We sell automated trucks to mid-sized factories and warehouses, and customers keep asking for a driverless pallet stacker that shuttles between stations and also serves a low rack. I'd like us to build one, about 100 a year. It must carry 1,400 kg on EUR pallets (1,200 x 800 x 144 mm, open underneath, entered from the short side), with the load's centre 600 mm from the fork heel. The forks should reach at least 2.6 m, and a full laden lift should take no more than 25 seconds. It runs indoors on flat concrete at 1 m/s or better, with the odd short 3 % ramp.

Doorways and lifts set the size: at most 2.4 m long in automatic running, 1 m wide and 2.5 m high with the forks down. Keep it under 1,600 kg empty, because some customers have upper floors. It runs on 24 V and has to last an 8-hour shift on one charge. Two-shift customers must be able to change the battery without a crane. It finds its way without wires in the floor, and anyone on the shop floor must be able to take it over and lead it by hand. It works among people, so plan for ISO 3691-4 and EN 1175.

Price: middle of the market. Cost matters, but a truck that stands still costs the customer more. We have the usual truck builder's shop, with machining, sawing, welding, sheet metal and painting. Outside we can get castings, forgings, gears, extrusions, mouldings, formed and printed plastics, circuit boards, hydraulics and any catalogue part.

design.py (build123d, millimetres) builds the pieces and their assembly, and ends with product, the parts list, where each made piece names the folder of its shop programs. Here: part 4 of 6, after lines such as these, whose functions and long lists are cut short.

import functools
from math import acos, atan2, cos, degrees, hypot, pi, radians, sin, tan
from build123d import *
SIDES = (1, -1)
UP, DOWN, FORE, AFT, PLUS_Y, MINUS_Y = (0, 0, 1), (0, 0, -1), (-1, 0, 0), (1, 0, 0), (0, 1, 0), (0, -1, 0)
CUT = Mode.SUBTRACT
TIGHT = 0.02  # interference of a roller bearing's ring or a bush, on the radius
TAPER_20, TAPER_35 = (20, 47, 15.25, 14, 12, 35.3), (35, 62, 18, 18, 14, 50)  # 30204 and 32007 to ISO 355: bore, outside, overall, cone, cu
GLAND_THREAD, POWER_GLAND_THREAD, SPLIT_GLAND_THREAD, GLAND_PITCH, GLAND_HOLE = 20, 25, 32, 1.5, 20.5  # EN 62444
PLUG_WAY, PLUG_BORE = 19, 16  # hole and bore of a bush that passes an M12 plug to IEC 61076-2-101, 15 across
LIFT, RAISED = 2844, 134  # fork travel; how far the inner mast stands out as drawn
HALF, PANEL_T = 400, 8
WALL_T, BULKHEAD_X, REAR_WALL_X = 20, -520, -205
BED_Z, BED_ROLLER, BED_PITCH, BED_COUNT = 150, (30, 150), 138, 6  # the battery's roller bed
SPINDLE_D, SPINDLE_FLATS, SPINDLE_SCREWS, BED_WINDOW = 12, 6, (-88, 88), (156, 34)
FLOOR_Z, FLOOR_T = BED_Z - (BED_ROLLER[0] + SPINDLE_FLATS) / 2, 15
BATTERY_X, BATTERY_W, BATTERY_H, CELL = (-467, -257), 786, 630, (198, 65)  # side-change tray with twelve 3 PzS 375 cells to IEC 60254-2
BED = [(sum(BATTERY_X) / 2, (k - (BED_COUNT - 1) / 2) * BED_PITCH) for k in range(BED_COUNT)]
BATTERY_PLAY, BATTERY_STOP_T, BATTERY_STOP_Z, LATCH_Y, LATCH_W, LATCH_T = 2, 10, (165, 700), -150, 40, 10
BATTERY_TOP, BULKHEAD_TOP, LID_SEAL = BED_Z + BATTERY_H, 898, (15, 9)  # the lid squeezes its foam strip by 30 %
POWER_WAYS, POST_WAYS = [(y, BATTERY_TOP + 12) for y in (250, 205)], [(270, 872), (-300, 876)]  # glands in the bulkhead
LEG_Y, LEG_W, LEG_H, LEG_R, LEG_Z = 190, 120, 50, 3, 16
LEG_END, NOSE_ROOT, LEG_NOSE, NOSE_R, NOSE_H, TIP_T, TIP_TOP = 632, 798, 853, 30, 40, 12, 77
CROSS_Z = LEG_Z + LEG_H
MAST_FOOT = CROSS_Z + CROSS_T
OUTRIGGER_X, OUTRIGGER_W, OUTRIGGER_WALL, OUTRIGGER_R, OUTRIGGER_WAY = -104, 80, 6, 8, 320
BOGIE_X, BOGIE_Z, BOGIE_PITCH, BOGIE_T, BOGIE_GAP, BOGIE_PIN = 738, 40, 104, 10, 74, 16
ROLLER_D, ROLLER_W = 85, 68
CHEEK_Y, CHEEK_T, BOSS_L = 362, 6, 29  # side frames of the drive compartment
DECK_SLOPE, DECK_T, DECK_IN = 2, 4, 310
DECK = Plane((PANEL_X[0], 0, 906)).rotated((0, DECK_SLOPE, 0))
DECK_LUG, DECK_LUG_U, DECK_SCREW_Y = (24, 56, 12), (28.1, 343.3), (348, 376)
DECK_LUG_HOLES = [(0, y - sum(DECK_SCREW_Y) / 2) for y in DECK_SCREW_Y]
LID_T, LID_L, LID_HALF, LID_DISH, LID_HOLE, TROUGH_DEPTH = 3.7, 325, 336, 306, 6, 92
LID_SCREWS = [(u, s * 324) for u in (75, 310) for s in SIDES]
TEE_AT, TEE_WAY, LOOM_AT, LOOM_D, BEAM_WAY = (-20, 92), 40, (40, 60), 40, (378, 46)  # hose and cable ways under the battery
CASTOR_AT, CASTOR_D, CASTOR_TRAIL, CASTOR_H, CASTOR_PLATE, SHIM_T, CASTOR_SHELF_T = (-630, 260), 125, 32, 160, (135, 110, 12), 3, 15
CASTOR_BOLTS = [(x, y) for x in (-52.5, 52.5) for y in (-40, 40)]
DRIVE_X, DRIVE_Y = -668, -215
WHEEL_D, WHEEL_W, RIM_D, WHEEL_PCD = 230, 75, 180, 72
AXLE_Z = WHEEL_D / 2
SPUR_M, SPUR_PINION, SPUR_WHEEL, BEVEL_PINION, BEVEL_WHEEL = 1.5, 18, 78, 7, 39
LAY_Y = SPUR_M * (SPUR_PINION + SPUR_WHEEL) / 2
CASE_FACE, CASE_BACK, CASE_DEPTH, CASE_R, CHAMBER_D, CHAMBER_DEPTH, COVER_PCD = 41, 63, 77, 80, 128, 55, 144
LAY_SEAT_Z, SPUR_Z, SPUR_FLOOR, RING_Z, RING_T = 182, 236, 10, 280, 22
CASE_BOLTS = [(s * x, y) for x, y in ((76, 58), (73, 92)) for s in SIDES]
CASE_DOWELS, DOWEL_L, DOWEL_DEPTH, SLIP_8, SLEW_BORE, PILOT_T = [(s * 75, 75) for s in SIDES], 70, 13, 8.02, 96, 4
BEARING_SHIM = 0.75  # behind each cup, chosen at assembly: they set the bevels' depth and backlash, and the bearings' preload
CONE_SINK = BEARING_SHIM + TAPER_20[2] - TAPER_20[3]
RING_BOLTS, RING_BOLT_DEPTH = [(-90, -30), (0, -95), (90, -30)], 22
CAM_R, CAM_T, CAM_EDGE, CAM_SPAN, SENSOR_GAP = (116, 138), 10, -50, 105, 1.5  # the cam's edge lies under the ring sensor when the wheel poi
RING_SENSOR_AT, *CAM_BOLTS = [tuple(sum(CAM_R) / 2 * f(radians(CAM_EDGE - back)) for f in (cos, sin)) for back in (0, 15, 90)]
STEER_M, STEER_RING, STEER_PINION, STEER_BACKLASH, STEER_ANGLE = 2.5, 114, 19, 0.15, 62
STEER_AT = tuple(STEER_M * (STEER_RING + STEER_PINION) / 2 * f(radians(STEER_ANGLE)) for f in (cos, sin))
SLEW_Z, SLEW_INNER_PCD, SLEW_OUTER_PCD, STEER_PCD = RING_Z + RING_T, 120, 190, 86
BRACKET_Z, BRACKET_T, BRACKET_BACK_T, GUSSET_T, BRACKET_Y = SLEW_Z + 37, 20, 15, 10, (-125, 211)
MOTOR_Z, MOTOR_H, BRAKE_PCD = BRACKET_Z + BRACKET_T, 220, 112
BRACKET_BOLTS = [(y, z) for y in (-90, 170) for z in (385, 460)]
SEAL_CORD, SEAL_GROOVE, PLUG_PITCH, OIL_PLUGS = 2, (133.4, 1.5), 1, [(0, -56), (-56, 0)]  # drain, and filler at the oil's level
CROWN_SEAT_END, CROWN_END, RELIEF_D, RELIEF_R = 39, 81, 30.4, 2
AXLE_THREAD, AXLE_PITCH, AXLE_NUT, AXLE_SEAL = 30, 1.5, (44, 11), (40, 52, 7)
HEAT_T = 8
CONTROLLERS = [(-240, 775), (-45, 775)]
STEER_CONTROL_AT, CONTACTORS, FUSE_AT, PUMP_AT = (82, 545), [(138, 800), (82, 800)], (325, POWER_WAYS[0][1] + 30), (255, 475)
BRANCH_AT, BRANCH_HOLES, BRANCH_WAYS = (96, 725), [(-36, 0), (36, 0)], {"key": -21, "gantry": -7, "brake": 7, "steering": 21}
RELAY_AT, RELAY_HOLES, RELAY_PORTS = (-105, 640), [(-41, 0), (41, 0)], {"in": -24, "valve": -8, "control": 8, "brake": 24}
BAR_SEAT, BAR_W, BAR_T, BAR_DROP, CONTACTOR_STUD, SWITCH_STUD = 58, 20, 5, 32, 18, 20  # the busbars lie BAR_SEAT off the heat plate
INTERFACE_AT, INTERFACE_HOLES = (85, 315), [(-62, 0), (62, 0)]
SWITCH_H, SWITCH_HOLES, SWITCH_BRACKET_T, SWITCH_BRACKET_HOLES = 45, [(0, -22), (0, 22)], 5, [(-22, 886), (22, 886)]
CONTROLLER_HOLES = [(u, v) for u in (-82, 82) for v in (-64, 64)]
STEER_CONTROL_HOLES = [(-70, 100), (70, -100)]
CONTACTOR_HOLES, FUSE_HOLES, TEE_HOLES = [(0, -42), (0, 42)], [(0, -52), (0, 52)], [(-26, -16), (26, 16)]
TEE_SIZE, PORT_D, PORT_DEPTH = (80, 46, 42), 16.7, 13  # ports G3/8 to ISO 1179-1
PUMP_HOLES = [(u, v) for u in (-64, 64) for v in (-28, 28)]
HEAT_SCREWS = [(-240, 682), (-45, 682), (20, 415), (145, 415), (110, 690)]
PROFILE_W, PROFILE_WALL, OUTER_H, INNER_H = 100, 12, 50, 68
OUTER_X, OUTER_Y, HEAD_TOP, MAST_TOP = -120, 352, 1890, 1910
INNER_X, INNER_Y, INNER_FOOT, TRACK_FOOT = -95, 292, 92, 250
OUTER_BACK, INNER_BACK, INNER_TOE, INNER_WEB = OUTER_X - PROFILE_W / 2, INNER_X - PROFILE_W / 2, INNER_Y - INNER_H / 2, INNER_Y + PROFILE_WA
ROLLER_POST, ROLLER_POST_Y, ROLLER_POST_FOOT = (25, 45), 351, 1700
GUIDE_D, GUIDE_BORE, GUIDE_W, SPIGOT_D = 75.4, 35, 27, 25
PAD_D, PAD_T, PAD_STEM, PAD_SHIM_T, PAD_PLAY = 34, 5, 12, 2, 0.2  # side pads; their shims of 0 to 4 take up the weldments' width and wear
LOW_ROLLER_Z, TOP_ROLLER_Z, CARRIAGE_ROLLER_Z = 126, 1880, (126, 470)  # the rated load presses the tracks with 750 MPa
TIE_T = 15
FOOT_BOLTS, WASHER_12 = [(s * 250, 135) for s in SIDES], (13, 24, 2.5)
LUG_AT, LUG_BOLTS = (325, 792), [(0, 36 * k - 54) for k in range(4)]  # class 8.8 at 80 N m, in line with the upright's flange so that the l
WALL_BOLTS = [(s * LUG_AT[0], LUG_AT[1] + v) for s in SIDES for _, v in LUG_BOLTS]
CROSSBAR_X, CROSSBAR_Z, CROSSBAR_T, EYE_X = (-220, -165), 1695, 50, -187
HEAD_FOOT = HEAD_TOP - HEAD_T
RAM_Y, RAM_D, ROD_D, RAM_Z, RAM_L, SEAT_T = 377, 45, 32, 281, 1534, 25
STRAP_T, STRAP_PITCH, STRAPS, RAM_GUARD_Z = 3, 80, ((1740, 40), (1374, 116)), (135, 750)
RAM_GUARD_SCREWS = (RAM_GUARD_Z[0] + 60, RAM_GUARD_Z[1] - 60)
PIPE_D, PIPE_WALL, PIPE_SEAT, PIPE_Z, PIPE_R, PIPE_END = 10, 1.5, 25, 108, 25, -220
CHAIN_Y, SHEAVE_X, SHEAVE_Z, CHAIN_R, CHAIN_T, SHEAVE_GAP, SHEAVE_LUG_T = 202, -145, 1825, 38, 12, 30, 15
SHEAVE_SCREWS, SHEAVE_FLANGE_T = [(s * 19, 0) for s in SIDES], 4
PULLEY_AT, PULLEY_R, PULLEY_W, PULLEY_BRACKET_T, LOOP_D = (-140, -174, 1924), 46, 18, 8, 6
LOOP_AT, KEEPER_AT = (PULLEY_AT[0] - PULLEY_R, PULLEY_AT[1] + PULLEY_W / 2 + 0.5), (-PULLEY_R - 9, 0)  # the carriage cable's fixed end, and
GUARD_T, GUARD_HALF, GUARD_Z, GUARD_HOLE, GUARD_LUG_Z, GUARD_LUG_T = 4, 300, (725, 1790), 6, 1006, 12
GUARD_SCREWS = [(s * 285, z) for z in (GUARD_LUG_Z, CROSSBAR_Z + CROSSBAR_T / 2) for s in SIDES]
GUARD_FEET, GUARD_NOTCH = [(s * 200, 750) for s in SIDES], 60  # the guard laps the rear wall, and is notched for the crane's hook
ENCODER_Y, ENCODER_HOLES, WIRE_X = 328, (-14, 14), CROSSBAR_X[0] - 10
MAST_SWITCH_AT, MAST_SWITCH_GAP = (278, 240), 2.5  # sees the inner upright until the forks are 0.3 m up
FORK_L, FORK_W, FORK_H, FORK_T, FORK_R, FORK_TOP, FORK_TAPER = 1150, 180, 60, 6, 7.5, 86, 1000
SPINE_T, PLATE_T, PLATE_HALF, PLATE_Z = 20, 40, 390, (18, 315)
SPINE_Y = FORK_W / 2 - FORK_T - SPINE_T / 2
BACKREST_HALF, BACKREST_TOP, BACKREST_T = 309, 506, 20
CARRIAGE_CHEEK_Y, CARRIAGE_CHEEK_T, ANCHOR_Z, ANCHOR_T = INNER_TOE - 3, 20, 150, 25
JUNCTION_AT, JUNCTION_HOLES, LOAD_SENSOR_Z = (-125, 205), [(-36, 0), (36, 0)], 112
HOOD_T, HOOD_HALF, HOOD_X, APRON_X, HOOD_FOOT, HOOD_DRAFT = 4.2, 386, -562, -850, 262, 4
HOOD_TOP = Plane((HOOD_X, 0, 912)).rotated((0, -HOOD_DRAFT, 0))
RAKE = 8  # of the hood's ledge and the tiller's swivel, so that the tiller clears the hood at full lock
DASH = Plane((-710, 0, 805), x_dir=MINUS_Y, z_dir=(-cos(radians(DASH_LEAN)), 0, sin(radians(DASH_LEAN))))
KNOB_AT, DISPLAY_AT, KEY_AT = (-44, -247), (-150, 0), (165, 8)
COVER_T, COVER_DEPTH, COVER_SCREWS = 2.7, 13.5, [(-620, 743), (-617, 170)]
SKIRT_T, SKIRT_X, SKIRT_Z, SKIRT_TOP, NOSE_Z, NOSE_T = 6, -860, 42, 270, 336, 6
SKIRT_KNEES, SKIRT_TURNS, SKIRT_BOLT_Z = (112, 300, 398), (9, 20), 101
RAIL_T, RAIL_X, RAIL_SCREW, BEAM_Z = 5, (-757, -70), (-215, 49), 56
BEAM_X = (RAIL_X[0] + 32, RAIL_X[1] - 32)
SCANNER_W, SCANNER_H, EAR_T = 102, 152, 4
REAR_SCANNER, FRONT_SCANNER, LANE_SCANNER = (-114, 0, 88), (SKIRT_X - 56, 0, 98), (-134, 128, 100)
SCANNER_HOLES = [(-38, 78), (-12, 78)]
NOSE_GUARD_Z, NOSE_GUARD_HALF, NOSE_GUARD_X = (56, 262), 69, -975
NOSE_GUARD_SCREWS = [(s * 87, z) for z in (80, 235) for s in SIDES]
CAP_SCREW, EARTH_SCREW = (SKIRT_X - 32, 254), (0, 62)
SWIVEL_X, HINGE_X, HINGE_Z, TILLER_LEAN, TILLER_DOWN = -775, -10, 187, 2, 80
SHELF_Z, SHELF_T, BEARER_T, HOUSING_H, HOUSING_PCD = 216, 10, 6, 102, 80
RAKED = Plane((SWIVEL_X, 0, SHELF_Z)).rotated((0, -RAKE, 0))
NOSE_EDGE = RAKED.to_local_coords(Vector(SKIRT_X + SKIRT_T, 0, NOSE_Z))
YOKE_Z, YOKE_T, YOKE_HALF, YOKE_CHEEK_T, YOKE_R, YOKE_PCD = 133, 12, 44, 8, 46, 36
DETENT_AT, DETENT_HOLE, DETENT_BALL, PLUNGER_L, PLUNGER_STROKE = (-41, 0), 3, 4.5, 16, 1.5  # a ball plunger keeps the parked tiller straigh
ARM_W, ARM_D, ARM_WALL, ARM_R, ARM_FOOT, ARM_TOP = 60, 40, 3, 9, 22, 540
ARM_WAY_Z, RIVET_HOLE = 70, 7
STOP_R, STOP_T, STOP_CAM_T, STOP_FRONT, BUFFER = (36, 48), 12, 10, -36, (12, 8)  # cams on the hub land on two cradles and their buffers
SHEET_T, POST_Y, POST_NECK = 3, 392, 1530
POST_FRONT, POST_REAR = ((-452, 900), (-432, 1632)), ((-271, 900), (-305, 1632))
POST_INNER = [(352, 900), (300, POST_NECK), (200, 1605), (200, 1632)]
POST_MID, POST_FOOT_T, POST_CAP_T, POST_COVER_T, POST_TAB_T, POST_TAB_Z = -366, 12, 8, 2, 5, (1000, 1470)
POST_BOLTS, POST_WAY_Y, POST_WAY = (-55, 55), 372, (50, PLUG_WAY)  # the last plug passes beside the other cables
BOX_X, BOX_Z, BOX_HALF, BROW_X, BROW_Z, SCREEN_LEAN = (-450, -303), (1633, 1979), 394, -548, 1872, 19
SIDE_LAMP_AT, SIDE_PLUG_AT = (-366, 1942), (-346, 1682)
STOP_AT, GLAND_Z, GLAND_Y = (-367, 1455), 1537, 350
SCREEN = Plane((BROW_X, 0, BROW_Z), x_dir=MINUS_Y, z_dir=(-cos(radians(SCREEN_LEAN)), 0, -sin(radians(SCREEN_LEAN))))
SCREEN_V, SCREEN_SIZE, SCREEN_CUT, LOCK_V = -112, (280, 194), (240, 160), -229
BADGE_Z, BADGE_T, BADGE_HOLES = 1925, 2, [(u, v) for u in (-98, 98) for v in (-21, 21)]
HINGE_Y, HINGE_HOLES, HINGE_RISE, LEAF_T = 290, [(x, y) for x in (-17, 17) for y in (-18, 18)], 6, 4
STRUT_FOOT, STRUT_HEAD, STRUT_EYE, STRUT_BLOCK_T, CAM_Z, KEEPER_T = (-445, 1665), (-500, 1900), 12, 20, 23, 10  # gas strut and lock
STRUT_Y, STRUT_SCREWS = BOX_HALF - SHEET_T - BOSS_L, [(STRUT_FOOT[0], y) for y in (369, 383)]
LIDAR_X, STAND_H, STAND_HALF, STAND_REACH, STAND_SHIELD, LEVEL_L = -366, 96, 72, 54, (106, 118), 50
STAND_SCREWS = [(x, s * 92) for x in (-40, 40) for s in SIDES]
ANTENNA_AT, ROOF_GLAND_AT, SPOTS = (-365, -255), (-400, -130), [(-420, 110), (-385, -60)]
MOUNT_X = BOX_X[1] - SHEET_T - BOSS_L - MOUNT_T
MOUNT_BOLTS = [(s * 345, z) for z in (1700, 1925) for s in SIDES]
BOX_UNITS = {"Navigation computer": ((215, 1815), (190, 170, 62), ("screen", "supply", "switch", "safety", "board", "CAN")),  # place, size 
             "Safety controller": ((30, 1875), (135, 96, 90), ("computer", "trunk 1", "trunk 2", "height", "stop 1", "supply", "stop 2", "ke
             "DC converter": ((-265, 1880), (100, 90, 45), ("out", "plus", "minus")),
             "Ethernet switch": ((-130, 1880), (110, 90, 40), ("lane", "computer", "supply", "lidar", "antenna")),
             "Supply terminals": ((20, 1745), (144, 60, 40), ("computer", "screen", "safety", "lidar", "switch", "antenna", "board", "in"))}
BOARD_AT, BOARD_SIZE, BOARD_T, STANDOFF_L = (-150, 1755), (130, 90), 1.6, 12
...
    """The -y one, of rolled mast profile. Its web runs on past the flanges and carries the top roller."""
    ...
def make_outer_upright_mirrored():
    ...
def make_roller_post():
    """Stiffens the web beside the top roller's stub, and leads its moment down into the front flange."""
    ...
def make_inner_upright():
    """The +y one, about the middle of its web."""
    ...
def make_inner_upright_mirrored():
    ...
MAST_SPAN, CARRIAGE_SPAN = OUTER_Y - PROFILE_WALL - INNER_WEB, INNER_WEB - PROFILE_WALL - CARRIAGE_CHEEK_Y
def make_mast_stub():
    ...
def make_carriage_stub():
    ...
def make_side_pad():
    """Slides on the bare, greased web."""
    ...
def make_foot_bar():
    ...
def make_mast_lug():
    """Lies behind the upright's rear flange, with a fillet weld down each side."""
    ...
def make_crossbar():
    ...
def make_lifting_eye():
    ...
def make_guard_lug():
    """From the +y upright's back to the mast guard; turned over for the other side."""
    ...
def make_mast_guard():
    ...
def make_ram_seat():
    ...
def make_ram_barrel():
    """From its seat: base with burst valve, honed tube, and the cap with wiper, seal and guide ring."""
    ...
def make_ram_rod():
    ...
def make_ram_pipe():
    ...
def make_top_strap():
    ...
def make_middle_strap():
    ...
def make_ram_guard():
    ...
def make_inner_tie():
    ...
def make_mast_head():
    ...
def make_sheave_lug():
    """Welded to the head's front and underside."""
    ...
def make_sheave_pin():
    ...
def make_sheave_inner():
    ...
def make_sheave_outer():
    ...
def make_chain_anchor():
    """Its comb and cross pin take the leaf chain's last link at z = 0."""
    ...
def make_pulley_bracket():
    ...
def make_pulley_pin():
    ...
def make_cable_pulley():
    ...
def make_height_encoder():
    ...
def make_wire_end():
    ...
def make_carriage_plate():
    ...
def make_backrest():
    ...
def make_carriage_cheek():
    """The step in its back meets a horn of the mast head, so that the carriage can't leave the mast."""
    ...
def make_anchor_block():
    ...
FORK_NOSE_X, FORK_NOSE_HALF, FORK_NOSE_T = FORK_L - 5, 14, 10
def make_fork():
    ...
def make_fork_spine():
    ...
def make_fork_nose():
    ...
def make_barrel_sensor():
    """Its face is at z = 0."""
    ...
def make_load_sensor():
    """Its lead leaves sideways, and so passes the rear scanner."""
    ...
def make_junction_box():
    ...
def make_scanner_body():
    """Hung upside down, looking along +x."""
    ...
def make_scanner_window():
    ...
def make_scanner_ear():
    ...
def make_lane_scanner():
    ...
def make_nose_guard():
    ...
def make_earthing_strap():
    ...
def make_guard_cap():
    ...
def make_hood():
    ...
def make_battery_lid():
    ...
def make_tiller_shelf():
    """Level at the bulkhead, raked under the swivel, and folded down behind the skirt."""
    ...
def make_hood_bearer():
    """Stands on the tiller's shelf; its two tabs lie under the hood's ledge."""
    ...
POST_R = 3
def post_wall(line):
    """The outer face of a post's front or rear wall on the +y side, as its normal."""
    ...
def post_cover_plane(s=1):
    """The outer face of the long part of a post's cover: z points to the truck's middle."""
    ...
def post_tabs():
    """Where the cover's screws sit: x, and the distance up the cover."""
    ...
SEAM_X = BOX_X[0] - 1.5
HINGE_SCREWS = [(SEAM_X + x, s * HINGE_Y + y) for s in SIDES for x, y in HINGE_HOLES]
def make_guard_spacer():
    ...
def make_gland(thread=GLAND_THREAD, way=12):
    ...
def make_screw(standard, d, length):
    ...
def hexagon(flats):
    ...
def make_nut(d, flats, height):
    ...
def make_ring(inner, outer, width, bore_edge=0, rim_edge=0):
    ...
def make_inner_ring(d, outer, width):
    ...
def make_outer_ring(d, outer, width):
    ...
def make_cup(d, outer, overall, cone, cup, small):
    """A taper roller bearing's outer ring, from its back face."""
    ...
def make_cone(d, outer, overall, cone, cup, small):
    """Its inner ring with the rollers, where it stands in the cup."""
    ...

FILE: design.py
def make_cable_bush(d, length, grip=None):
    """grip: the lead that a split bush clamps."""
    r = d / 2 + TIGHT
    way = grip / 2 if grip else r - 1.5
    with BuildPart() as part:
        turned((way, -length), (r - 0.5, -length), (r, 1 - length), (r, 0), (r + 2.5, 0), (r + 2.5, 2, 1), (way, 2, 1))
    return part.part


def make_post_bush():
    length = DECK_T + POST_FOOT_T + 1
    with BuildPart() as part:
        for grow, low, high, mode in ((2 * TIGHT, -length, 0, Mode.ADD), (5, 0, 2, Mode.ADD), (PLUG_BORE - PLUG_WAY, -length, 2, CUT)):
            with BuildSketch(level(low)):
                SlotOverall(*(size + grow for size in POST_WAY))
            extrude(amount=high - low, mode=mode)
    return part.part


def make_o_ring(d, cord):
    with BuildPart() as part:
        Torus((d + cord) / 2, cord / 2)
    return part.part


def make_oil_plug():
    with BuildPart() as part:
        rod(10, (0, 0, 0), DOWN, 8)
        extrude(hexagon(5), -4, mode=CUT)
    return part.part


def make_rivet_nut():
    r = RIVET_HOLE / 2 + TIGHT
    with BuildPart() as part:
        turned((2.5, -12), (r - 0.5, -12), (r, -11), (r, 0), (2.9, 0), (2.9, -ARM_WALL), (2.5, -ARM_WALL))
    return part.part


def make_dowel(d, length):
    with BuildPart() as part:
        turned((0, 0), (0.4 * d, 0), (d / 2, 0.1 * d), (d / 2, length - 0.1 * d), (0.4 * d, length), (0, length))
    return part.part


# Placing

PLACES, BODIES = {}, {}


def on(at, way=UP, x_dir=None):
    return Plane(at, x_dir=x_dir, z_dir=way).location


def facing(x, y, z):
    return on((x, y, z), FORE, MINUS_Y)


def both_sides(y, t):
    """A flat plate of thickness t on each side, its outer faces y from the middle."""
    return [side(y).location, side(t - y).location]


def turned_over(x=0, y=0, z=0):
    return [Pos(x, y, z), Pos(x, -y, z) * Rot(180, 0, 0)]


def turned_round(x, y, z):
    return [Pos(x, y, z), Pos(x, -y, z) * Rot(0, 0, 180)]


def spots(frames, places, z=0):
    """The places (u, v) in each frame."""
    frames = frames if isinstance(frames, list) else [frames]
    return [f * Pos(u, v, z) for f in frames for u, v in places]


def behind(frames, depth):
    """What comes from the other side of a wall that is so deep."""
    return [f * Pos(0, 0, -depth) * Rot(180, 0, 0) for f in frames]


def put(name, piece, places, body="chassis"):
    """The copies of a piece; body is one name, or one for each copy."""
    PLACES[name] = places = places if isinstance(places, list) else [places]
    for k, owner in enumerate([body] * len(places) if isinstance(body, str) else body):
        BODIES.setdefault(owner, []).append(f"{name}-{k + 1}")
    return [place * piece for place in places]


STANDARD = {}

def screws(name, standard, d, length, places, body="chassis"):
    STANDARD[name] = f"{standard} {'' if standard == 'TAPPING' else 'M'}{d}x{length}"
    return put(name, make_screw(standard, d, length), places, body)


DRIVE, MAST, CARRIAGE = Pos(DRIVE_X, DRIVE_Y), Pos(0, 0, RAISED), Pos(0, 0, 2 * RAISED)
AXLE = DRIVE * on((0, 0, AXLE_Z), PLUS_Y, FORE)
LAYSHAFT = DRIVE * Pos(0, LAY_Y) * Rot(0, 0, meshed(90, SPUR_PINION, SPUR_WHEEL))
STEERING = DRIVE * Pos(*STEER_AT, MOTOR_Z)
STEER_SHAFT = DRIVE * Pos(*STEER_AT, RING_Z) * Rot(0, 0, meshed(STEER_ANGLE, STEER_RING, STEER_PINION))
MOTOR, SWIVEL = DRIVE * Pos(0, 0, MOTOR_Z), RAKED.location
YOKE, KNUCKLE, DETENT = SWIVEL * Pos(0, 0, YOKE_Z), SWIVEL * Pos(HINGE_X, 0, HINGE_Z), SWIVEL * Pos(*DETENT_AT, NOSE_EDGE.Z)
TILLER = KNUCKLE * Rot(0, RAKE + TILLER_LEAN, 0)
BED_AXES, BED_ROLLERS = [on((*at, FLOOR_Z + SPINDLE_FLATS / 2), AFT, PLUS_Y) for at in BED], [f"bed roller {k + 1}" for k in range(BED_COUNT)]
TIPS = [Pos(BOGIE_X, s * LEG_Y) for s in SIDES]
BOGIE_PINS = [tip * on((0, 0, BOGIE_Z), PLUS_Y) for tip in TIPS]
PIN_ENDS = [p * end for p in BOGIE_PINS for end in (Pos(0, 0, LEG_W / 2), *behind([Pos()], LEG_W / 2))]
ROLLERS = [tip * on((s * BOGIE_PITCH / 2, 0, ROLLER_D / 2), PLUS_Y) for tip in TIPS for s in SIDES]
ROLLER_BEARINGS = [r * turn * Pos(0, 0, ROLLER_W / 2 - 14) for r in ROLLERS for turn in (Rot(), Rot(180, 0, 0))]
BOGIES, LOAD_ROLLERS = ["bogie 1", "bogie 2"], [f"load roller {k}" for k in (1, 2, 3, 4)]
twice = lambda names: [n for n in names for _ in SIDES]
HEAT_X = BULKHEAD_X - HEAT_T
BAR_X = HEAT_X - BAR_SEAT - BAR_T
CONTROLLER_PLACES = [facing(HEAT_X, *at) for at in CONTROLLERS]
INTERFACE, JUNCTION = facing(BULKHEAD_X, *INTERFACE_AT), CARRIAGE * facing(-PLATE_T, *JUNCTION_AT)
LATCH = Pos(BULKHEAD_X + WALL_T + DECK_LUG[0] / 2, LATCH_Y, BATTERY_TOP - LATCH_T)
through_wall = lambda places: [on((BULKHEAD_X + WALL_T, *p), AFT) for p in places]
GEAR_CUPS = [AXLE * on((0, 0, AXLE_END), DOWN), LAYSHAFT * Pos(0, 0, LAY_SEAT_Z), LAYSHAFT * on((0, 0, SPUR_Z), DOWN)]
TEE = on((BULKHEAD_X + WALL_T, *TEE_AT), AFT, PLUS_Y)

MAST_STUBS = [MAST * on((OUTER_X, s * INNER_WEB, LOW_ROLLER_Z), (0, s, 0)) for s in SIDES] + [on((INNER_X, s * (OUTER_Y - PROFILE_WALL), TOP_ROLLER_Z), (0, -s, 0)) for s in SIDES]
CARRIAGE_STUBS = [CARRIAGE * on((INNER_X, s * CARRIAGE_CHEEK_Y, z), (0, s, 0)) for s in SIDES for z in CARRIAGE_ROLLER_Z]
GUIDES = [p * Pos(0, 0, span - GUIDE_W - 2) for stubs, span in ((MAST_STUBS, MAST_SPAN), (CARRIAGE_STUBS, CARRIAGE_SPAN)) for p in stubs]
PADS = spots(GUIDES, [(0, 0)], GUIDE_W + 2 - PAD_PLAY - PAD_T)
GUIDE_CARRIERS, GUIDE_ROLLERS = twice(["mast", "chassis", "carriage", "carriage"]), [f"guide roller {k}" for k in range(1, 9)]
RAMS = [Pos(OUTER_X, s * RAM_Y, RAM_Z) for s in SIDES]
STRAP_PLACES = [turned_round(OUTER_X, OUTER_Y, z + h / 2) for z, h in STRAPS]
RAM_GUARDS = turned_over(OUTER_X, OUTER_Y, sum(RAM_GUARD_Z) / 2)
SHEAVES = [MAST * on((SHEAVE_X, s * CHAIN_Y, SHEAVE_Z), (0, s, 0), AFT) for s in SIDES]
PULLEY = MAST * on(PULLEY_AT, PLUS_Y, AFT)
FIXED_ANCHOR, MOVING_ANCHOR = CROSSBAR_Z + CROSSBAR_T + 37, ANCHOR_Z + ANCHOR_T + 47 + 2 * RAISED
CHAIN_ENDS = [(SHEAVE_X - CHAIN_R, s * CHAIN_Y) for s in SIDES] + [(SHEAVE_X + CHAIN_R, s * CHAIN_Y) for s in SIDES]
ANCHOR_SEATS = twice([(CROSSBAR_Z, CROSSBAR_T), (ANCHOR_Z + 2 * RAISED, ANCHOR_T)])
ANCHOR_BODIES = twice(["chassis", "carriage"])
ENCODER = facing(CROSSBAR_X[0], ENCODER_Y, CROSSBAR_Z + CROSSBAR_T / 2)
FORKS = [CARRIAGE * Pos(0, s * LEG_Y, FORK_TOP) for s in SIDES]
NOSES = [f * on((FORK_NOSE_X - FORK_NOSE_T, 0, -FORK_T), AFT, PLUS_Y) for f in FORKS]

SCANNERS = [Pos(*REAR_SCANNER), Pos(*FRONT_SCANNER) * Rot(0, 0, 180)]
EAR_Y, EAR_Z = SCANNER_W / 2 + EAR_T, SCANNER_HOLES[0][1]
LANE_EAR_Y = LANE_SCANNER[1] + 30 + EAR_T
ear_screws = lambda frame, y: [frame * on((x, y, z), (0, y, 0)) for x, z in SCANNER_HOLES]
FRONT_BARRIERS, REAR_BARRIERS = turned_over(RAIL_X[0], HALF + RAIL_T, BEAM_Z + 29), [p * Rot(0, 180, 0) for p in turned_over(RAIL_X[1], HALF + RAIL_T, BEAM_Z)]
BARRIERS = turned_over(BEAM_X[0], HALF + RAIL_T, BEAM_Z) + [p * Rot(0, 180, 0) for p in turned_over(BEAM_X[1], HALF + RAIL_T, BEAM_Z)]
outward = lambda y, places: [on((x, s * y, z), (0, s, 0)) for s in SIDES for x, z in places]

HINGE_ENDS = [KNUCKLE * on((0, s * YOKE_HALF, 0), (0, s, 0), AFT) for s in SIDES]
SHELLS = [TILLER * across(0).location, TILLER * facing(0, 0, 0)]
STOP_Y = YOKE_HALF - 1 - STOP_T / 2
YOKE_CAPS = spots(HINGE_ENDS, [(0, 0)], YOKE_CHEEK_T)
POST_TABS = [post_cover_plane(s).location * Pos(s * x, v) for s in SIDES for x, v in post_tabs()]
ROOF, LIDAR = BOX_Z[1], Pos(LIDAR_X, 0, BOX_Z[1] + STAND_H)
UNIT_PLACES = {name: facing(MOUNT_X, *at) for name, (at, _, _) in BOX_UNITS.items()}
BOARD, SCREEN_PLACE, BADGE = facing(MOUNT_X, *BOARD_AT), SCREEN.location * Pos(0, SCREEN_V), facing(BROW_X, 0, BADGE_Z)
LOCK_PLACE, COVER_HINGES = SCREEN.location * Pos(0, LOCK_V), [Pos(SEAM_X, s * HINGE_Y, ROOF) for s in SIDES]
ROOF_HOLES = sorted(HINGE_SCREWS) + shifted(STAND_SCREWS, (LIDAR_X, 0))
ROOF_BODIES = ["cover"] * 4 + ["chassis"] * 8
STRUT_PINS = [on((x, STRUT_Y, z), MINUS_Y) for x, z in (STRUT_FOOT, STRUT_HEAD)]
STRUT_WAY = STRUT_PINS[1].position - STRUT_PINS[0].position
STRUT_PLACE = on((STRUT_PINS[0] * Pos(0, 0, STRUT_EYE / 2)).position, STRUT_WAY, Vector(PLUS_Y).cross(STRUT_WAY))
SPOT_PLACES = [Pos(*SPOTS[0], BOX_Z[0]) * Rot(0, 0, 180), Pos(*SPOTS[1], BOX_Z[0])]


def post_port(line, s):
    way, reach = post_wall(line), POST_R + SHEET_T
    return on(Vector(on_line(line, GLAND_Z) - reach * (1 if way.X > 0 else -1), s * GLAND_Y, GLAND_Z) + way * reach, way)


def post_gusset(line, s):
    way, inward, reach = post_wall(line), Vector(0, -s, 0), POST_R + SHEET_T
    edge = Vector(on_line(line, POST_NECK) - reach * (1 if way.X > 0 else -1), s * POST_INNER[1][0], POST_NECK)
    return on(edge + way * (reach - SHEET_T / 2), way if way.cross(inward).Z > 0 else -way, inward)


PANEL_UNITS = {"Stop collar": outward(POST_Y, [STOP_AT]), "Key switch": [DASH.location * Pos(*KEY_AT), post_port(POST_FRONT, -1)], "Lock body": [LOCK_PLACE],
               "Blanking plug": [post_port(POST_FRONT, 1), *outward(BOX_HALF, [SIDE_PLUG_AT])],
               "Side lamp": outward(BOX_HALF, [SIDE_LAMP_AT]), "Display": [DASH.location * Pos(*DISPLAY_AT)], "Antenna": [Pos(*ANTENNA_AT, ROOF)], "Beacon": [Pos(LIDAR_X, 0, ROOF)]}
IN_HOOD, KNOB = ("Key switch-1", "Display-1"), HOOD_TOP.location * Pos(*KNOB_AT)
RING_NUTS = {f"{name}-{k + 1}": behind([p], HOOD_T if f"{name}-{k + 1}" in IN_HOOD else SHEET_T)[0] for name, places in PANEL_UNITS.items() for k, p in enumerate(places)}

if __name__ == "__main__":
    assembly = Compound(children=[
        *put("Bulkhead", make_bulkhead(), across(BULKHEAD_X).location),  # Bulkhead
        *put("Side panel", make_side_panel(), both_sides(HALF, PANEL_T)),  # Side panel
        *put("Window plate", make_window_plate(), side(HALF).location),  # Window plate
        *put("Rear wall", make_rear_wall(), across(REAR_WALL_X).location),  # Rear wall
        *put("Battery floor", make_battery_floor(), Pos(0, 0, FLOOR_Z - FLOOR_T)),  # Battery floor
        *put("Battery stop", make_battery_stop(), [Pos(x + s * (BATTERY_PLAY + BATTERY_STOP_W / 2), 0, z) * Rot(0, 0, 90 + 90 * s) for x, s in zip(BATTERY_X, (-1, 1)) for z in BATTERY_STOP_Z]),  # Battery stop
        *put("Cross plate", make_cross_plate(), Pos(0, 0, CROSS_Z)),  # Cross plate
        *put("Leg", make_leg(), spots(across(BULKHEAD_X + WALL_T).location, [(s * LEG_Y, LEG_Z + LEG_H / 2) for s in SIDES])),  # Leg
        *put("Leg cheek", make_leg_cheek(), [tip * p for tip in TIPS for p in both_sides(LEG_W / 2, TIP_T)]),  # Leg cheek
        *put("Leg nose", make_leg_nose(), [Pos(NOSE_ROOT, s * LEG_Y, TIP_TOP - NOSE_H / 2) for s in SIDES]),  # Leg nose
        *put("Outrigger", make_outrigger(), [on((OUTRIGGER_X, s * (LEG_Y + LEG_W / 2), LEG_Z + LEG_H / 2), (0, s, 0), AFT) for s in SIDES]),  # Outrigger
        *put("Leg tie", make_leg_tie(), on((OUTRIGGER_X, LEG_W / 2 - LEG_Y, LEG_Z + LEG_H / 2), PLUS_Y, AFT)),  # Leg tie
        *put("Chassis cheek", make_chassis_cheek(), turned_over(z=SKIRT_BOLT_Z + 29)),  # Chassis cheek
        *put("Castor shelf", make_castor_shelf(), Pos(0, 0, CASTOR_H + SHIM_T)),  # Castor shelf
        *put("Tiller shelf", make_tiller_shelf(), Pos()),  # Tiller shelf
        *put("Hood bearer", make_hood_bearer(), Pos()),  # Hood bearer
        *put("Cover bracket", make_cover_bracket(), Pos()),  # Cover bracket
        *put("Cover bracket mirrored", make_cover_bracket_mirrored(), Pos()),  # Cover bracket mirrored
        *put("Boss", make_boss(), outward(CHEEK_Y + CHEEK_T, COVER_SCREWS) + [facing(BOX_X[1] - SHEET_T, *p) for p in MOUNT_BOLTS] + [STRUT_PINS[1] * Pos(0, 0, -BOSS_L)],
             ["chassis"] * 8 + ["cover"]),  # Boss
        *put("Deck lug", make_deck_lug(), spots(DECK.location, [(u, s * sum(DECK_SCREW_Y) / 2) for u in DECK_LUG_U for s in SIDES], -DECK_T - DECK_LUG[2]) + [LATCH * Pos(0, 0, -DECK_LUG[2])]),  # Deck lug

        *put("Bogie plate", make_bogie_plate(), [tip * Pos(0, 0, BOGIE_Z) * p for tip in TIPS for p in both_sides(BOGIE_GAP / 2 + BOGIE_T, BOGIE_T)], twice(BOGIES)),  # Bogie plate
        *put("Roller axle", make_roller_axle(), ROLLERS, twice(BOGIES)),  # Roller axle
        *put("Load roller", make_load_roller(), ROLLERS, LOAD_ROLLERS),  # Load roller
        *put("Roller bearing inner", make_inner_ring(20, 47, 14), ROLLER_BEARINGS, twice(twice(BOGIES))),  # Roller bearing inner
        *put("Roller bearing outer", make_outer_ring(20, 47, 14), ROLLER_BEARINGS, twice(LOAD_ROLLERS)),  # Roller bearing outer
        *put("Roller spacer", make_ring(20.1, 28, (BOGIE_GAP - ROLLER_W) / 2 - 0.1), spots(ROLLER_BEARINGS, [(0, 0)], 14), twice(twice(BOGIES))),  # Roller spacer
        *put("Bogie pin", make_bogie_pin(), BOGIE_PINS),  # Bogie pin
        *put("Pin washer", make_ring(8.4, 24, 2), PIN_ENDS),  # Pin washer
        *screws("Pin screw", "ISO7380", 8, 16, spots(PIN_ENDS, [(0, 0)], 2)),  # Pin screw
        *put("Castor plate", make_castor_plate(), Pos(*CASTOR_AT)),  # Castor plate
        *put("Castor fork", make_castor_fork(), Pos(*CASTOR_AT), "castor"),  # Castor fork
        *put("Castor wheel", make_castor_wheel(), Pos(*CASTOR_AT) * on((CASTOR_TRAIL, 0, CASTOR_D / 2), PLUS_Y), "castor wheel"),  # Castor wheel
        *put("Castor shim", make_castor_shim(), Pos(*CASTOR_AT, CASTOR_H)),  # Castor shim
        *screws("Castor bolt", "ISO4762", 10, 30, behind(spots(Pos(*CASTOR_AT, CASTOR_H), CASTOR_BOLTS), CASTOR_PLATE[2])),  # Castor bolt

        *put("Drive deck", make_drive_deck(), DRIVE * Pos(0, 0, BRACKET_Z)),  # Drive deck
        *put("Drive back", make_drive_back(), Pos(0, DRIVE_Y) * across(BULKHEAD_X - BRACKET_BACK_T).location),  # Drive back
        *put("Drive gusset", make_drive_gusset(), [Pos(BULKHEAD_X - BRACKET_BACK_T, DRIVE_Y, MOTOR_Z) * side(y).location for y in (BRACKET_Y[1], BRACKET_Y[0] + GUSSET_T)]),  # Drive gusset
        *put("Pilot ring", make_pilot_ring(), DRIVE * Pos(0, 0, BRACKET_Z - PILOT_T)),  # Pilot ring
        *screws("Bracket bolt", "ISO10642", 12, 35, spots(Pos(0, DRIVE_Y) * across(BULKHEAD_X + WALL_T).location, BRACKET_BOLTS)),  # Bracket bolt
        *put("Slewing ring outer", make_slewing_outer(), DRIVE * Pos(0, 0, SLEW_Z)),  # Slewing ring outer
        *put("Slewing ring inner", make_slewing_inner(), DRIVE * Pos(0, 0, SLEW_Z), "drive unit"),  # Slewing ring inner
        *screws("Slewing screw", "ISO4762", 8, 35, spots(DRIVE, circle_of(SLEW_INNER_PCD, 6), SLEW_Z + 23), "drive unit"),  # Slewing screw
        *put("Ring gear", make_ring_gear(), DRIVE * Pos(0, 0, RING_Z), "drive unit"),  # Ring gear
        *put("Steering cam", make_steering_cam(), DRIVE * Pos(0, 0, SLEW_Z), "drive unit"),  # Steering cam
        *screws("Steering cam screw", "ISO10642", 6, 20, spots(DRIVE, CAM_BOLTS, SLEW_Z + CAM_T), "drive unit"),  # Steering cam screw
        *put("Spur case", make_spur_case(), DRIVE * Pos(0, 0, SPUR_Z), "drive unit"),  # Spur case
        *put("Bevel case", make_bevel_case(), AXLE * Pos(0, 0, CASE_FACE), "drive unit"),  # Bevel case
        *put("Case dowel", make_dowel(8, DOWEL_L), spots(DRIVE, CASE_DOWELS, SPUR_Z - DOWEL_DEPTH), "drive unit"),  # Case dowel
        *screws("Case bolt", "ISO4762", 10, 80, spots(DRIVE, CASE_BOLTS, SLEW_Z), "drive unit"),  # Case bolt
        *screws("Ring bolt", "ISO4762", 10, 40, spots(DRIVE, RING_BOLTS, SLEW_Z), "drive unit"),  # Ring bolt
        *put("Axle cover", make_axle_cover(), AXLE, "drive unit"),  # Axle cover
        *screws("Axle cover screw", "ISO4762", 6, 20, behind(spots(AXLE, circle_of(COVER_PCD, 6)), 8 - CASE_FACE), "drive unit"),  # Axle cover screw
        *put("Cover seal", make_o_ring(CHAMBER_D, SEAL_CORD), AXLE * Pos(0, 0, CASE_FACE + SEAL_GROOVE[1] / 2), "drive unit"),  # Cover seal
        *put("Oil plug", make_oil_plug(), spots(AXLE, OIL_PLUGS, CASE_FACE + CASE_BACK), "drive unit"),  # Oil plug
        *put("Axle seal", make_ring(*AXLE_SEAL, rim_edge=0.6), AXLE * Pos(0, 0, 4), "drive unit"),  # Axle seal
        *put("Axle shim", make_ring(50, 61.9, BEARING_SHIM), AXLE * Pos(0, 0, CUP_Z), "drive unit"),  # Axle shim
        *put("Taper bearing outer", make_cup(*TAPER_35), AXLE * Pos(0, 0, CUP_Z + BEARING_SHIM), "drive unit"),  # Taper bearing outer
        *put("Taper bearing inner", make_cone(*TAPER_35), PLACES["Taper bearing outer"], "drive wheel"),  # Taper bearing inner
        *put("Gear shim", make_ring(37, 46.9, BEARING_SHIM), GEAR_CUPS, "drive unit"),  # Gear shim
        *put("Gear bearing outer", make_cup(*TAPER_20), spots(GEAR_CUPS, [(0, 0)], BEARING_SHIM), "drive unit"),  # Gear bearing outer
        *put("Gear bearing inner", make_cone(*TAPER_20), PLACES["Gear bearing outer"], ["drive wheel", "layshaft", "layshaft"]),  # Gear bearing inner
        *put("Wheel axle", make_wheel_axle(), AXLE, "drive wheel"),  # Wheel axle
        *put("Crown wheel", make_crown_wheel(), AXLE, "drive wheel"),  # Crown wheel
        *put("Axle nut", make_axle_nut(), AXLE * Pos(0, 0, CROWN_END), "drive wheel"),  # Axle nut
        *put("Wheel hub", make_wheel_hub(), AXLE, "drive wheel"),  # Wheel hub
        *put("Drive tyre", make_drive_tyre(), AXLE, "drive wheel"),  # Drive tyre
        *screws("Wheel bolt", "ISO4762", 10, 25, behind(spots(AXLE, circle_of(WHEEL_PCD, 6)), 22), "drive wheel"),  # Wheel bolt
        *put("Bevel pinion", make_bevel_pinion(), LAYSHAFT, "layshaft"),  # Bevel pinion
        *put("Lay spacer", make_lay_spacer(), LAYSHAFT * Pos(0, 0, SPACER_Z), "layshaft"),  # Lay spacer
        *put("Key", make_key(), LAYSHAFT, "layshaft"),  # Key
        *put("Spur wheel", make_spur_wheel(), LAYSHAFT * Pos(0, 0, SPUR_Z - CONE_SINK), "layshaft"),  # Spur wheel
        *put("Gear washer", make_ring(6.4, 25, 2), shaft_ends := [LAYSHAFT * Pos(0, 0, SPUR_TOP), *behind([STEER_SHAFT], 0)], ["layshaft", "steering pinion"]),  # Gear washer
        *screws("Gear screw", "ISO7380", 6, 16, spots(shaft_ends, [(0, 0)], 2), ["layshaft", "steering pinion"]),  # Gear screw
        *put("Traction stator", make_traction_stator(), MOTOR),  # Traction stator
        *put("Traction rotor", make_traction_rotor(), MOTOR, "rotor"),  # Traction rotor
        *put("Input pinion", make_input_pinion(), DRIVE * Pos(0, 0, PINION_Z), "rotor"),  # Input pinion
        *put("Pinion pin", make_dowel(5, 24), DRIVE * on((-12, 0, PINION_Z + PINION_PIN), AFT), "rotor"),  # Pinion pin
        *put("Shaft bearing outer", make_outer_ring(25, 47, 12), shaft_seats := [DRIVE * Pos(0, 0, SLEW_Z - 12), *(SWIVEL * Pos(0, 0, z) for z in (2, HOUSING_H - 12))], ["drive unit", "chassis", "chassis"]),  # Shaft bearing outer
        *put("Shaft bearing inner", make_inner_ring(25, 47, 12), shaft_seats, ["rotor", "yoke", "yoke"]),  # Shaft bearing inner
        *screws("Motor bolt", "ISO4762", 8, 50, spots(MOTOR, circle_of(SLEW_OUTER_PCD, 6, 30), 12)),  # Motor bolt
        *put("Brake", make_brake(), MOTOR * Pos(0, 0, MOTOR_H)),  # Brake
        *screws("Brake screw", "ISO4762", 6, 55, spots(MOTOR, circle_of(BRAKE_PCD, 3), MOTOR_H + 46)),  # Brake screw
        *put("Steering motor", make_steering_motor(), STEERING),  # Steering motor
        *put("Steering shaft", make_steering_shaft(), STEER_SHAFT, "steering pinion"),  # Steering shaft
        *put("Steering pinion", make_steering_pinion(), STEER_SHAFT, "steering pinion"),  # Steering pinion
        *screws("Steering screw", "ISO4762", 6, 25, spots(STEERING, circle_of(STEER_PCD, 4, STEER_ANGLE + 45), 10)),  # Steering screw
        *put("Ring sensor", make_barrel_sensor(), DRIVE * on((*RING_SENSOR_AT, SLEW_Z + CAM_T + SENSOR_GAP), DOWN)),  # Ring sensor

        *put("Heat plate", make_heat_plate(), across(HEAT_X).location),  # Heat plate
        *screws("Heat plate screw", "ISO7380", 8, 20, [facing(HEAT_X, *p) for p in HEAT_SCREWS]),  # Heat plate screw
        *put("Motor controller", make_motor_controller(), CONTROLLER_PLACES),  # Motor controller
        *put("Steering controller", make_steering_controller(), facing(HEAT_X, *STEER_CONTROL_AT)),  # Steering controller
        *put("Contactor", make_contactor(), [facing(HEAT_X, *at) for at in CONTACTORS]),  # Contactor
        *put("Main fuse", make_main_fuse(), facing(BULKHEAD_X, *FUSE_AT)),  # Main fuse
        *put("Branch fuses", make_branch_fuses(), facing(HEAT_X, *BRANCH_AT)),  # Branch fuses
        *put("Distribution box", make_distribution_box(), INTERFACE),  # Distribution box
        *put("Brake relay", make_brake_relay(), facing(BULKHEAD_X, *RELAY_AT)),  # Brake relay
        *put("Link bar", make_link_bar(), across(BAR_X).location),  # Link bar
        *put("Plus bar", make_plus_bar(), across(BAR_X).location),  # Plus bar
        *put("Contactor nut", make_nut(8, 13, 6.8), [facing(BAR_X, *p) for p in (*LINK_STUDS, FEED_STUD)] + [facing(BAR_X + BAR_T, *SUPPLY_STUD)]),  # Contactor nut
        *put("Controller nut", make_nut(6, 10, 5.2), [facing(BAR_X, *p) for p in PLUS_STUDS]),  # Controller nut
        *screws("Unit screw", "ISO4762", 5, 16, spots(CONTROLLER_PLACES, CONTROLLER_HOLES, 10) + spots(PLACES["Steering controller"], STEER_CONTROL_HOLES, 10)
                + spots(PLACES["Contactor"], CONTACTOR_HOLES, 10) + spots(PLACES["Main fuse"], FUSE_HOLES, 10) + spots(PLACES["Branch fuses"], BRANCH_HOLES, 10)
                + spots(INTERFACE, INTERFACE_HOLES, 10) + spots(PLACES["Brake relay"], RELAY_HOLES, 10)),  # Unit screw
        *put("Switch bracket", make_switch_bracket(), Pos()),  # Switch bracket
        *screws("Switch bracket screw", "ISO7380", 6, 16, [facing(BULKHEAD_X - SWITCH_BRACKET_T, *p) for p in shifted(SWITCH_BRACKET_HOLES, (KNOB_AT[1], 0))]),  # Switch bracket screw
        *screws("Switch screw", "ISO7380", 5, 12, behind(spots(SWITCH_SEAT.location, shifted(SWITCH_HOLES, KNOB_AT)), SWITCH_BRACKET_T)),  # Switch screw
        *put("Power gland", make_gland(POWER_GLAND_THREAD, 17), through_wall(POWER_WAYS)),  # Power gland
        *put("Split gland", make_gland(SPLIT_GLAND_THREAD, 22), through_wall(POST_WAYS[:1])),  # Split gland
        *put("Power pack", make_power_pack(), facing(BULKHEAD_X, *PUMP_AT)),  # Power pack
        *screws("Pump screw", "ISO4762", 8, 25, spots(PLACES["Power pack"], PUMP_HOLES, 10)),  # Pump screw
        *put("Loom bush", make_cable_bush(LOOM_D, WALL_T + 1), facing(BULKHEAD_X, *LOOM_AT)),  # Loom bush

        *put("Wall bush", make_cable_bush(PLUG_WAY, WALL_T + 1), through_wall([(s * BEAM_WAY[0], BEAM_WAY[1]) for s in SIDES])),  # Wall bush
        *put("Tee block", make_tee_block(), TEE),  # Tee block
        *screws("Tee screw", "ISO4762", 6, 55, spots(TEE, TEE_HOLES, TEE_SIZE[2])),  # Tee screw
        *put("Bed spindle", make_bed_spindle(), BED_AXES),  # Bed spindle
        *put("Bed roller", make_bed_roller(), BED_AXES, BED_ROLLERS),  # Bed roller
        *screws("Bed screw", "ISO4762", 5, 16, [Pos(x + u, y, FLOOR_Z + SPINDLE_FLATS) for x, y in BED for u in SPINDLE_SCREWS]),  # Bed screw
        *put("Battery", make_battery(), Pos(sum(BATTERY_X) / 2, 0, BED_Z)),  # Battery
        *put("Battery latch", make_battery_latch(), LATCH),  # Battery latch
        *screws("Latch screw", "ISO4762", 8, 20, spots(LATCH, DECK_LUG_HOLES, LATCH_T)),  # Latch screw

        *put("Outer upright", make_outer_upright(), Pos(OUTER_X, -OUTER_Y, MAST_FOOT)),  # Outer upright
        *put("Outer upright mirrored", make_outer_upright_mirrored(), Pos(OUTER_X, OUTER_Y, MAST_FOOT) * Rot(0, 0, 180)),  # Outer upright mirrored
        *put("Roller post", make_roller_post(), [Pos(OUTER_X + (PROFILE_W + ROLLER_POST[0]) / 2, s * ROLLER_POST_Y, ROLLER_POST_FOOT) for s in SIDES]),  # Roller post
        *put("Foot bar", make_foot_bar(), across(OUTER_BACK - TIE_T).location),  # Foot bar
        *put("Mast lug", make_mast_lug(), [p * across(0).location for p in turned_over(OUTER_BACK - TIE_T, *LUG_AT)]),  # Mast lug
        *put("Mast washer", make_ring(*WASHER_12), spots(across(OUTER_BACK).location, FOOT_BOLTS) + [facing(REAR_WALL_X, *p) for p in WALL_BOLTS]),  # Mast washer
        *screws("Mast bolt", "ISO4017", 12, 35, spots(PLACES["Mast washer"], [(0, 0)], WASHER_12[2])),  # Mast bolt
        *put("Crossbar", make_crossbar(), Pos(0, 0, CROSSBAR_Z)),  # Crossbar
        *put("Lifting eye", make_lifting_eye(), Pos(0, 0, CROSSBAR_Z + CROSSBAR_T) * across(EYE_X).location),  # Lifting eye
        *put("Guard lug", make_guard_lug(), turned_over(z=GUARD_SCREWS[0][1])),  # Guard lug
        *put("Guard spacer", make_guard_spacer(), [facing(REAR_WALL_X, *p) for p in GUARD_FEET]),  # Guard spacer
        *put("Mast guard", make_mast_guard(), across(CROSSBAR_X[0] - GUARD_T).location),  # Mast guard
        *screws("Mast guard screw", "ISO7380", 5, 12, [facing(CROSSBAR_X[0] - GUARD_T, *p) for p in GUARD_SCREWS + GUARD_FEET]),  # Mast guard screw
        *put("Ram seat", make_ram_seat(), turned_round(OUTER_X, RAM_Y, RAM_Z - SEAT_T)),  # Ram seat
        *put("Ram barrel", make_ram_barrel(), RAMS),  # Ram barrel
        *put("Ram rod", make_ram_rod(), [MAST * p for p in RAMS], "mast"),  # Ram rod
        *put("Ram nut", make_nut(20, 30, 10), behind(RAMS, SEAT_T)),  # Ram nut
        *put("Ram pipe", make_ram_pipe(), spots(RAMS, [(0, 0)], -PIPE_SEAT)),  # Ram pipe
        *screws("Rod screw", "ISO4762", 12, 70, [MAST * Pos(OUTER_X, s * RAM_Y, HEAD_TOP) for s in SIDES], "mast"),  # Rod screw
        *put("Top strap", make_top_strap(), STRAP_PLACES[0]),  # Top strap
        *put("Middle strap", make_middle_strap(), STRAP_PLACES[1]),  # Middle strap
        *put("Ram guard", make_ram_guard(), RAM_GUARDS),  # Ram guard
        *screws("Strap screw", "ISO7380", 5, 8, outward(OUTER_Y + STRAP_T, [(OUTER_X + x, z + h / 2 + v) for z, h in STRAPS for x, v in strap_holes(h)]
                                                         + [(OUTER_X + STRAP_PITCH / 2, z) for z in RAM_GUARD_SCREWS])),  # Strap screw
        *put("Height encoder", make_height_encoder(), ENCODER),  # Height encoder
        *screws("Encoder screw", "ISO4762", 5, 50, spots(ENCODER, [(u, 0) for u in ENCODER_HOLES], 40)),  # Encoder screw
        *put("Wire end", make_wire_end(), MAST * on((WIRE_X, ENCODER_Y, HEAD_FOOT), DOWN), "mast"),  # Wire end
        *put("Mast switch", make_barrel_sensor(), on((INNER_BACK - MAST_SWITCH_GAP, *MAST_SWITCH_AT), AFT)),  # Mast switch
        *put("Inner upright", make_inner_upright(), MAST * Pos(INNER_X, INNER_Y, INNER_FOOT), "mast"),  # Inner upright
        *put("Inner upright mirrored", make_inner_upright_mirrored(), MAST * Pos(INNER_X, -INNER_Y, INNER_FOOT), "mast"),  # Inner upright mirrored
        *put("Inner tie", make_inner_tie(), MAST * across(INNER_BACK - TIE_T).location, "mast"),  # Inner tie
        *put("Mast head", make_mast_head(), MAST * Pos(0, 0, HEAD_FOOT), "mast"),  # Mast head
        *put("Mast stub", make_mast_stub(), MAST_STUBS, GUIDE_CARRIERS[:4]),  # Mast stub
        *put("Guide roller inner", make_inner_ring(GUIDE_BORE, GUIDE_D, GUIDE_W), GUIDES, GUIDE_CARRIERS),  # Guide roller inner
        *put("Guide roller outer", make_outer_ring(GUIDE_BORE, GUIDE_D, GUIDE_W), GUIDES, GUIDE_ROLLERS),  # Guide roller outer
        *put("Side pad", make_side_pad(), PADS, GUIDE_CARRIERS),  # Side pad
        *put("Pad shim", make_ring(13, 30, PAD_SHIM_T), spots(PADS, [(0, 0)], -PAD_SHIM_T), GUIDE_CARRIERS),  # Pad shim
        *put("Sheave lug", make_sheave_lug(), [MAST * Pos(SHEAVE_X, s * CHAIN_Y, SHEAVE_Z) * p for s in SIDES for p in both_sides(SHEAVE_GAP / 2 + SHEAVE_LUG_T, SHEAVE_LUG_T)], "mast"),  # Sheave lug
        *put("Sheave pin", make_sheave_pin(), SHEAVES, "mast"),  # Sheave pin
        *screws("Sheave screw", "ISO7380", 6, 16, behind(spots(SHEAVES, SHEAVE_SCREWS), SHEAVE_GAP / 2 + SHEAVE_LUG_T + SHEAVE_FLANGE_T), "mast"),  # Sheave screw
        *put("Sheave inner", make_sheave_inner(), SHEAVES, "mast"),  # Sheave inner
        *put("Sheave outer", make_sheave_outer(), SHEAVES, ["sheave 1", "sheave 2"]),  # Sheave outer
        *put("Chain anchor", make_chain_anchor(), [Pos(*p, z) for p, z in zip(CHAIN_ENDS, twice([FIXED_ANCHOR, MOVING_ANCHOR]))], ANCHOR_BODIES),  # Chain anchor
        *put("Anchor nut", make_nut(16, 24, 14.8), [q for p, (z, t) in zip(CHAIN_ENDS, ANCHOR_SEATS) for q in (Pos(*p, z + t), on((*p, z), DOWN))], twice(ANCHOR_BODIES)),  # Anchor nut
        *put("Pulley bracket", make_pulley_bracket(), MAST * Pos(*PULLEY_AT) * side(0).location, "mast"),  # Pulley bracket
        *put("Pulley pin", make_pulley_pin(), PULLEY, "mast"),  # Pulley pin
        *put("Cable pulley", make_cable_pulley(), PULLEY * Pos(0, 0, 0.5), "cable pulley"),  # Cable pulley
        *screws("Pulley screw", "ISO4762", 8, 25, behind([PULLEY], PULLEY_BRACKET_T), "mast"),  # Pulley screw
        *screws("Keeper screw", "ISO4762", 6, 30, behind(spots(PULLEY, [KEEPER_AT]), PULLEY_BRACKET_T), "mast"),  # Keeper screw

        *put("Carriage plate", make_carriage_plate(), CARRIAGE * across(-PLATE_T).location, "carriage"),  # Carriage plate
        *put("Backrest", make_backrest(), CARRIAGE * across(-BACKREST_T - 8).location, "carriage"),  # Backrest
        *put("Carriage cheek", make_carriage_cheek(), [CARRIAGE * p for p in both_sides(CARRIAGE_CHEEK_Y, CARRIAGE_CHEEK_T)], "carriage"),  # Carriage cheek
        *put("Carriage stub", make_carriage_stub(), CARRIAGE_STUBS, "carriage"),  # Carriage stub
        *put("Anchor block", make_anchor_block(), spots(CARRIAGE, CHAIN_ENDS[2:], ANCHOR_Z), "carriage"),  # Anchor block
        *put("Fork", make_fork(), FORKS, "carriage"),  # Fork
        *put("Fork spine", make_fork_spine(), [f * p for f in FORKS for p in both_sides(SPINE_Y + SPINE_T / 2, SPINE_T)], "carriage"),  # Fork spine
        *put("Fork nose", make_fork_nose(), NOSES, "carriage"),  # Fork nose
        *put("Fork sensor", make_barrel_sensor(), spots(NOSES, [(0, -14)], FORK_NOSE_T), "carriage"),  # Fork sensor
        *put("Load sensor", make_load_sensor(), CARRIAGE * on((0, 0, LOAD_SENSOR_Z), AFT, DOWN), "carriage"),  # Load sensor
        *put("Sensor nut", make_nut(12, 17, 4), [DRIVE * on((*RING_SENSOR_AT, BRACKET_Z), DOWN), *behind(PLACES["Fork sensor"], FORK_NOSE_T), *behind(PLACES["Load sensor"], PLATE_T),
             on((OUTER_BACK, *MAST_SWITCH_AT), AFT)], ["chassis", *["carriage"] * 3, "chassis"]),  # Sensor nut
        *put("Junction box", make_junction_box(), JUNCTION, "carriage"),  # Junction box
        *screws("Junction screw", "ISO4762", 5, 20, spots(JUNCTION, JUNCTION_HOLES, 10), "carriage"),  # Junction screw

        *put("Scanner body", make_scanner_body(), SCANNERS),  # Scanner body
        *put("Scanner window", make_scanner_window(), SCANNERS),  # Scanner window
        *put("Lane scanner", make_lane_scanner(), Pos(*LANE_SCANNER)),  # Lane scanner
        *put("Scanner ear", make_scanner_ear(), [f * Pos(0, 0, EAR_Z) * p for f in SCANNERS for p in both_sides(EAR_Y, EAR_T)] + [SCANNERS[0] * Pos(0, 0, EAR_Z) * side(LANE_EAR_Y).location]),  # Scanner ear
        *screws("Scanner screw", "ISO7380", 5, 12, [p for f in SCANNERS for s in SIDES for p in ear_screws(f, s * EAR_Y)] + ear_screws(SCANNERS[0], LANE_EAR_Y)),  # Scanner screw
        *put("Nose guard", make_nose_guard(), Pos(SKIRT_X, 0)),  # Nose guard
        *put("Guard cap", make_guard_cap(), Pos(SKIRT_X, 0)),  # Guard cap
        *put("Earthing strap", make_earthing_strap(), facing(SKIRT_X, *EARTH_SCREW)),  # Earthing strap
        *screws("Nose guard screw", "ISO7380", 6, 10, [facing(SKIRT_X - SHEET_T, *p) for p in [*NOSE_GUARD_SCREWS, EARTH_SCREW]]),  # Nose guard screw
        *screws("Guard cap screw", "TAPPING", 4.2, 13, outward(NOSE_GUARD_HALF, [CAP_SCREW])),  # Guard cap screw
        *put("Side rail", make_side_rail(), both_sides(HALF + RAIL_T, RAIL_T)),  # Side rail
        *put("Front barrier guard", make_front_barrier_guard(), FRONT_BARRIERS),  # Front barrier guard
        *put("Rear barrier guard", make_rear_barrier_guard(), REAR_BARRIERS),  # Rear barrier guard
        *put("Light barrier", make_light_barrier(), BARRIERS),  # Light barrier
        *screws("Barrier screw", "ISO7380", 3, 10, [p * on((0, 25, z), PLUS_Y) for p in BARRIERS for z in (-13, 13)]),  # Barrier screw
        *screws("Rail screw", "ISO7380", 8, 16, outward(HALF + RAIL_T, [RAIL_SCREW])),  # Rail screw

        *put("Deck rail", make_deck_rail(), DECK.location),  # Deck rail
        *put("Deck rail mirrored", make_deck_rail_mirrored(), DECK.location),  # Deck rail mirrored
        *screws("Deck screw", "ISO7380", 8, 16, spots(DECK.location, [(u, s * y) for s in SIDES for u in DECK_LUG_U for y in DECK_SCREW_Y])),  # Deck screw
        *put("Battery lid", make_battery_lid(), DECK.location),  # Battery lid
        *put("Lid seal", make_lid_seal(), Pos(BULKHEAD_X + WALL_T / 2, 0, BULKHEAD_TOP)),  # Lid seal
        *screws("Lid screw", "ISO7380", 5, 12, spots(DECK.location, LID_SCREWS, LID_T)),  # Lid screw
        *put("Hood", make_hood(), Pos()),  # Hood
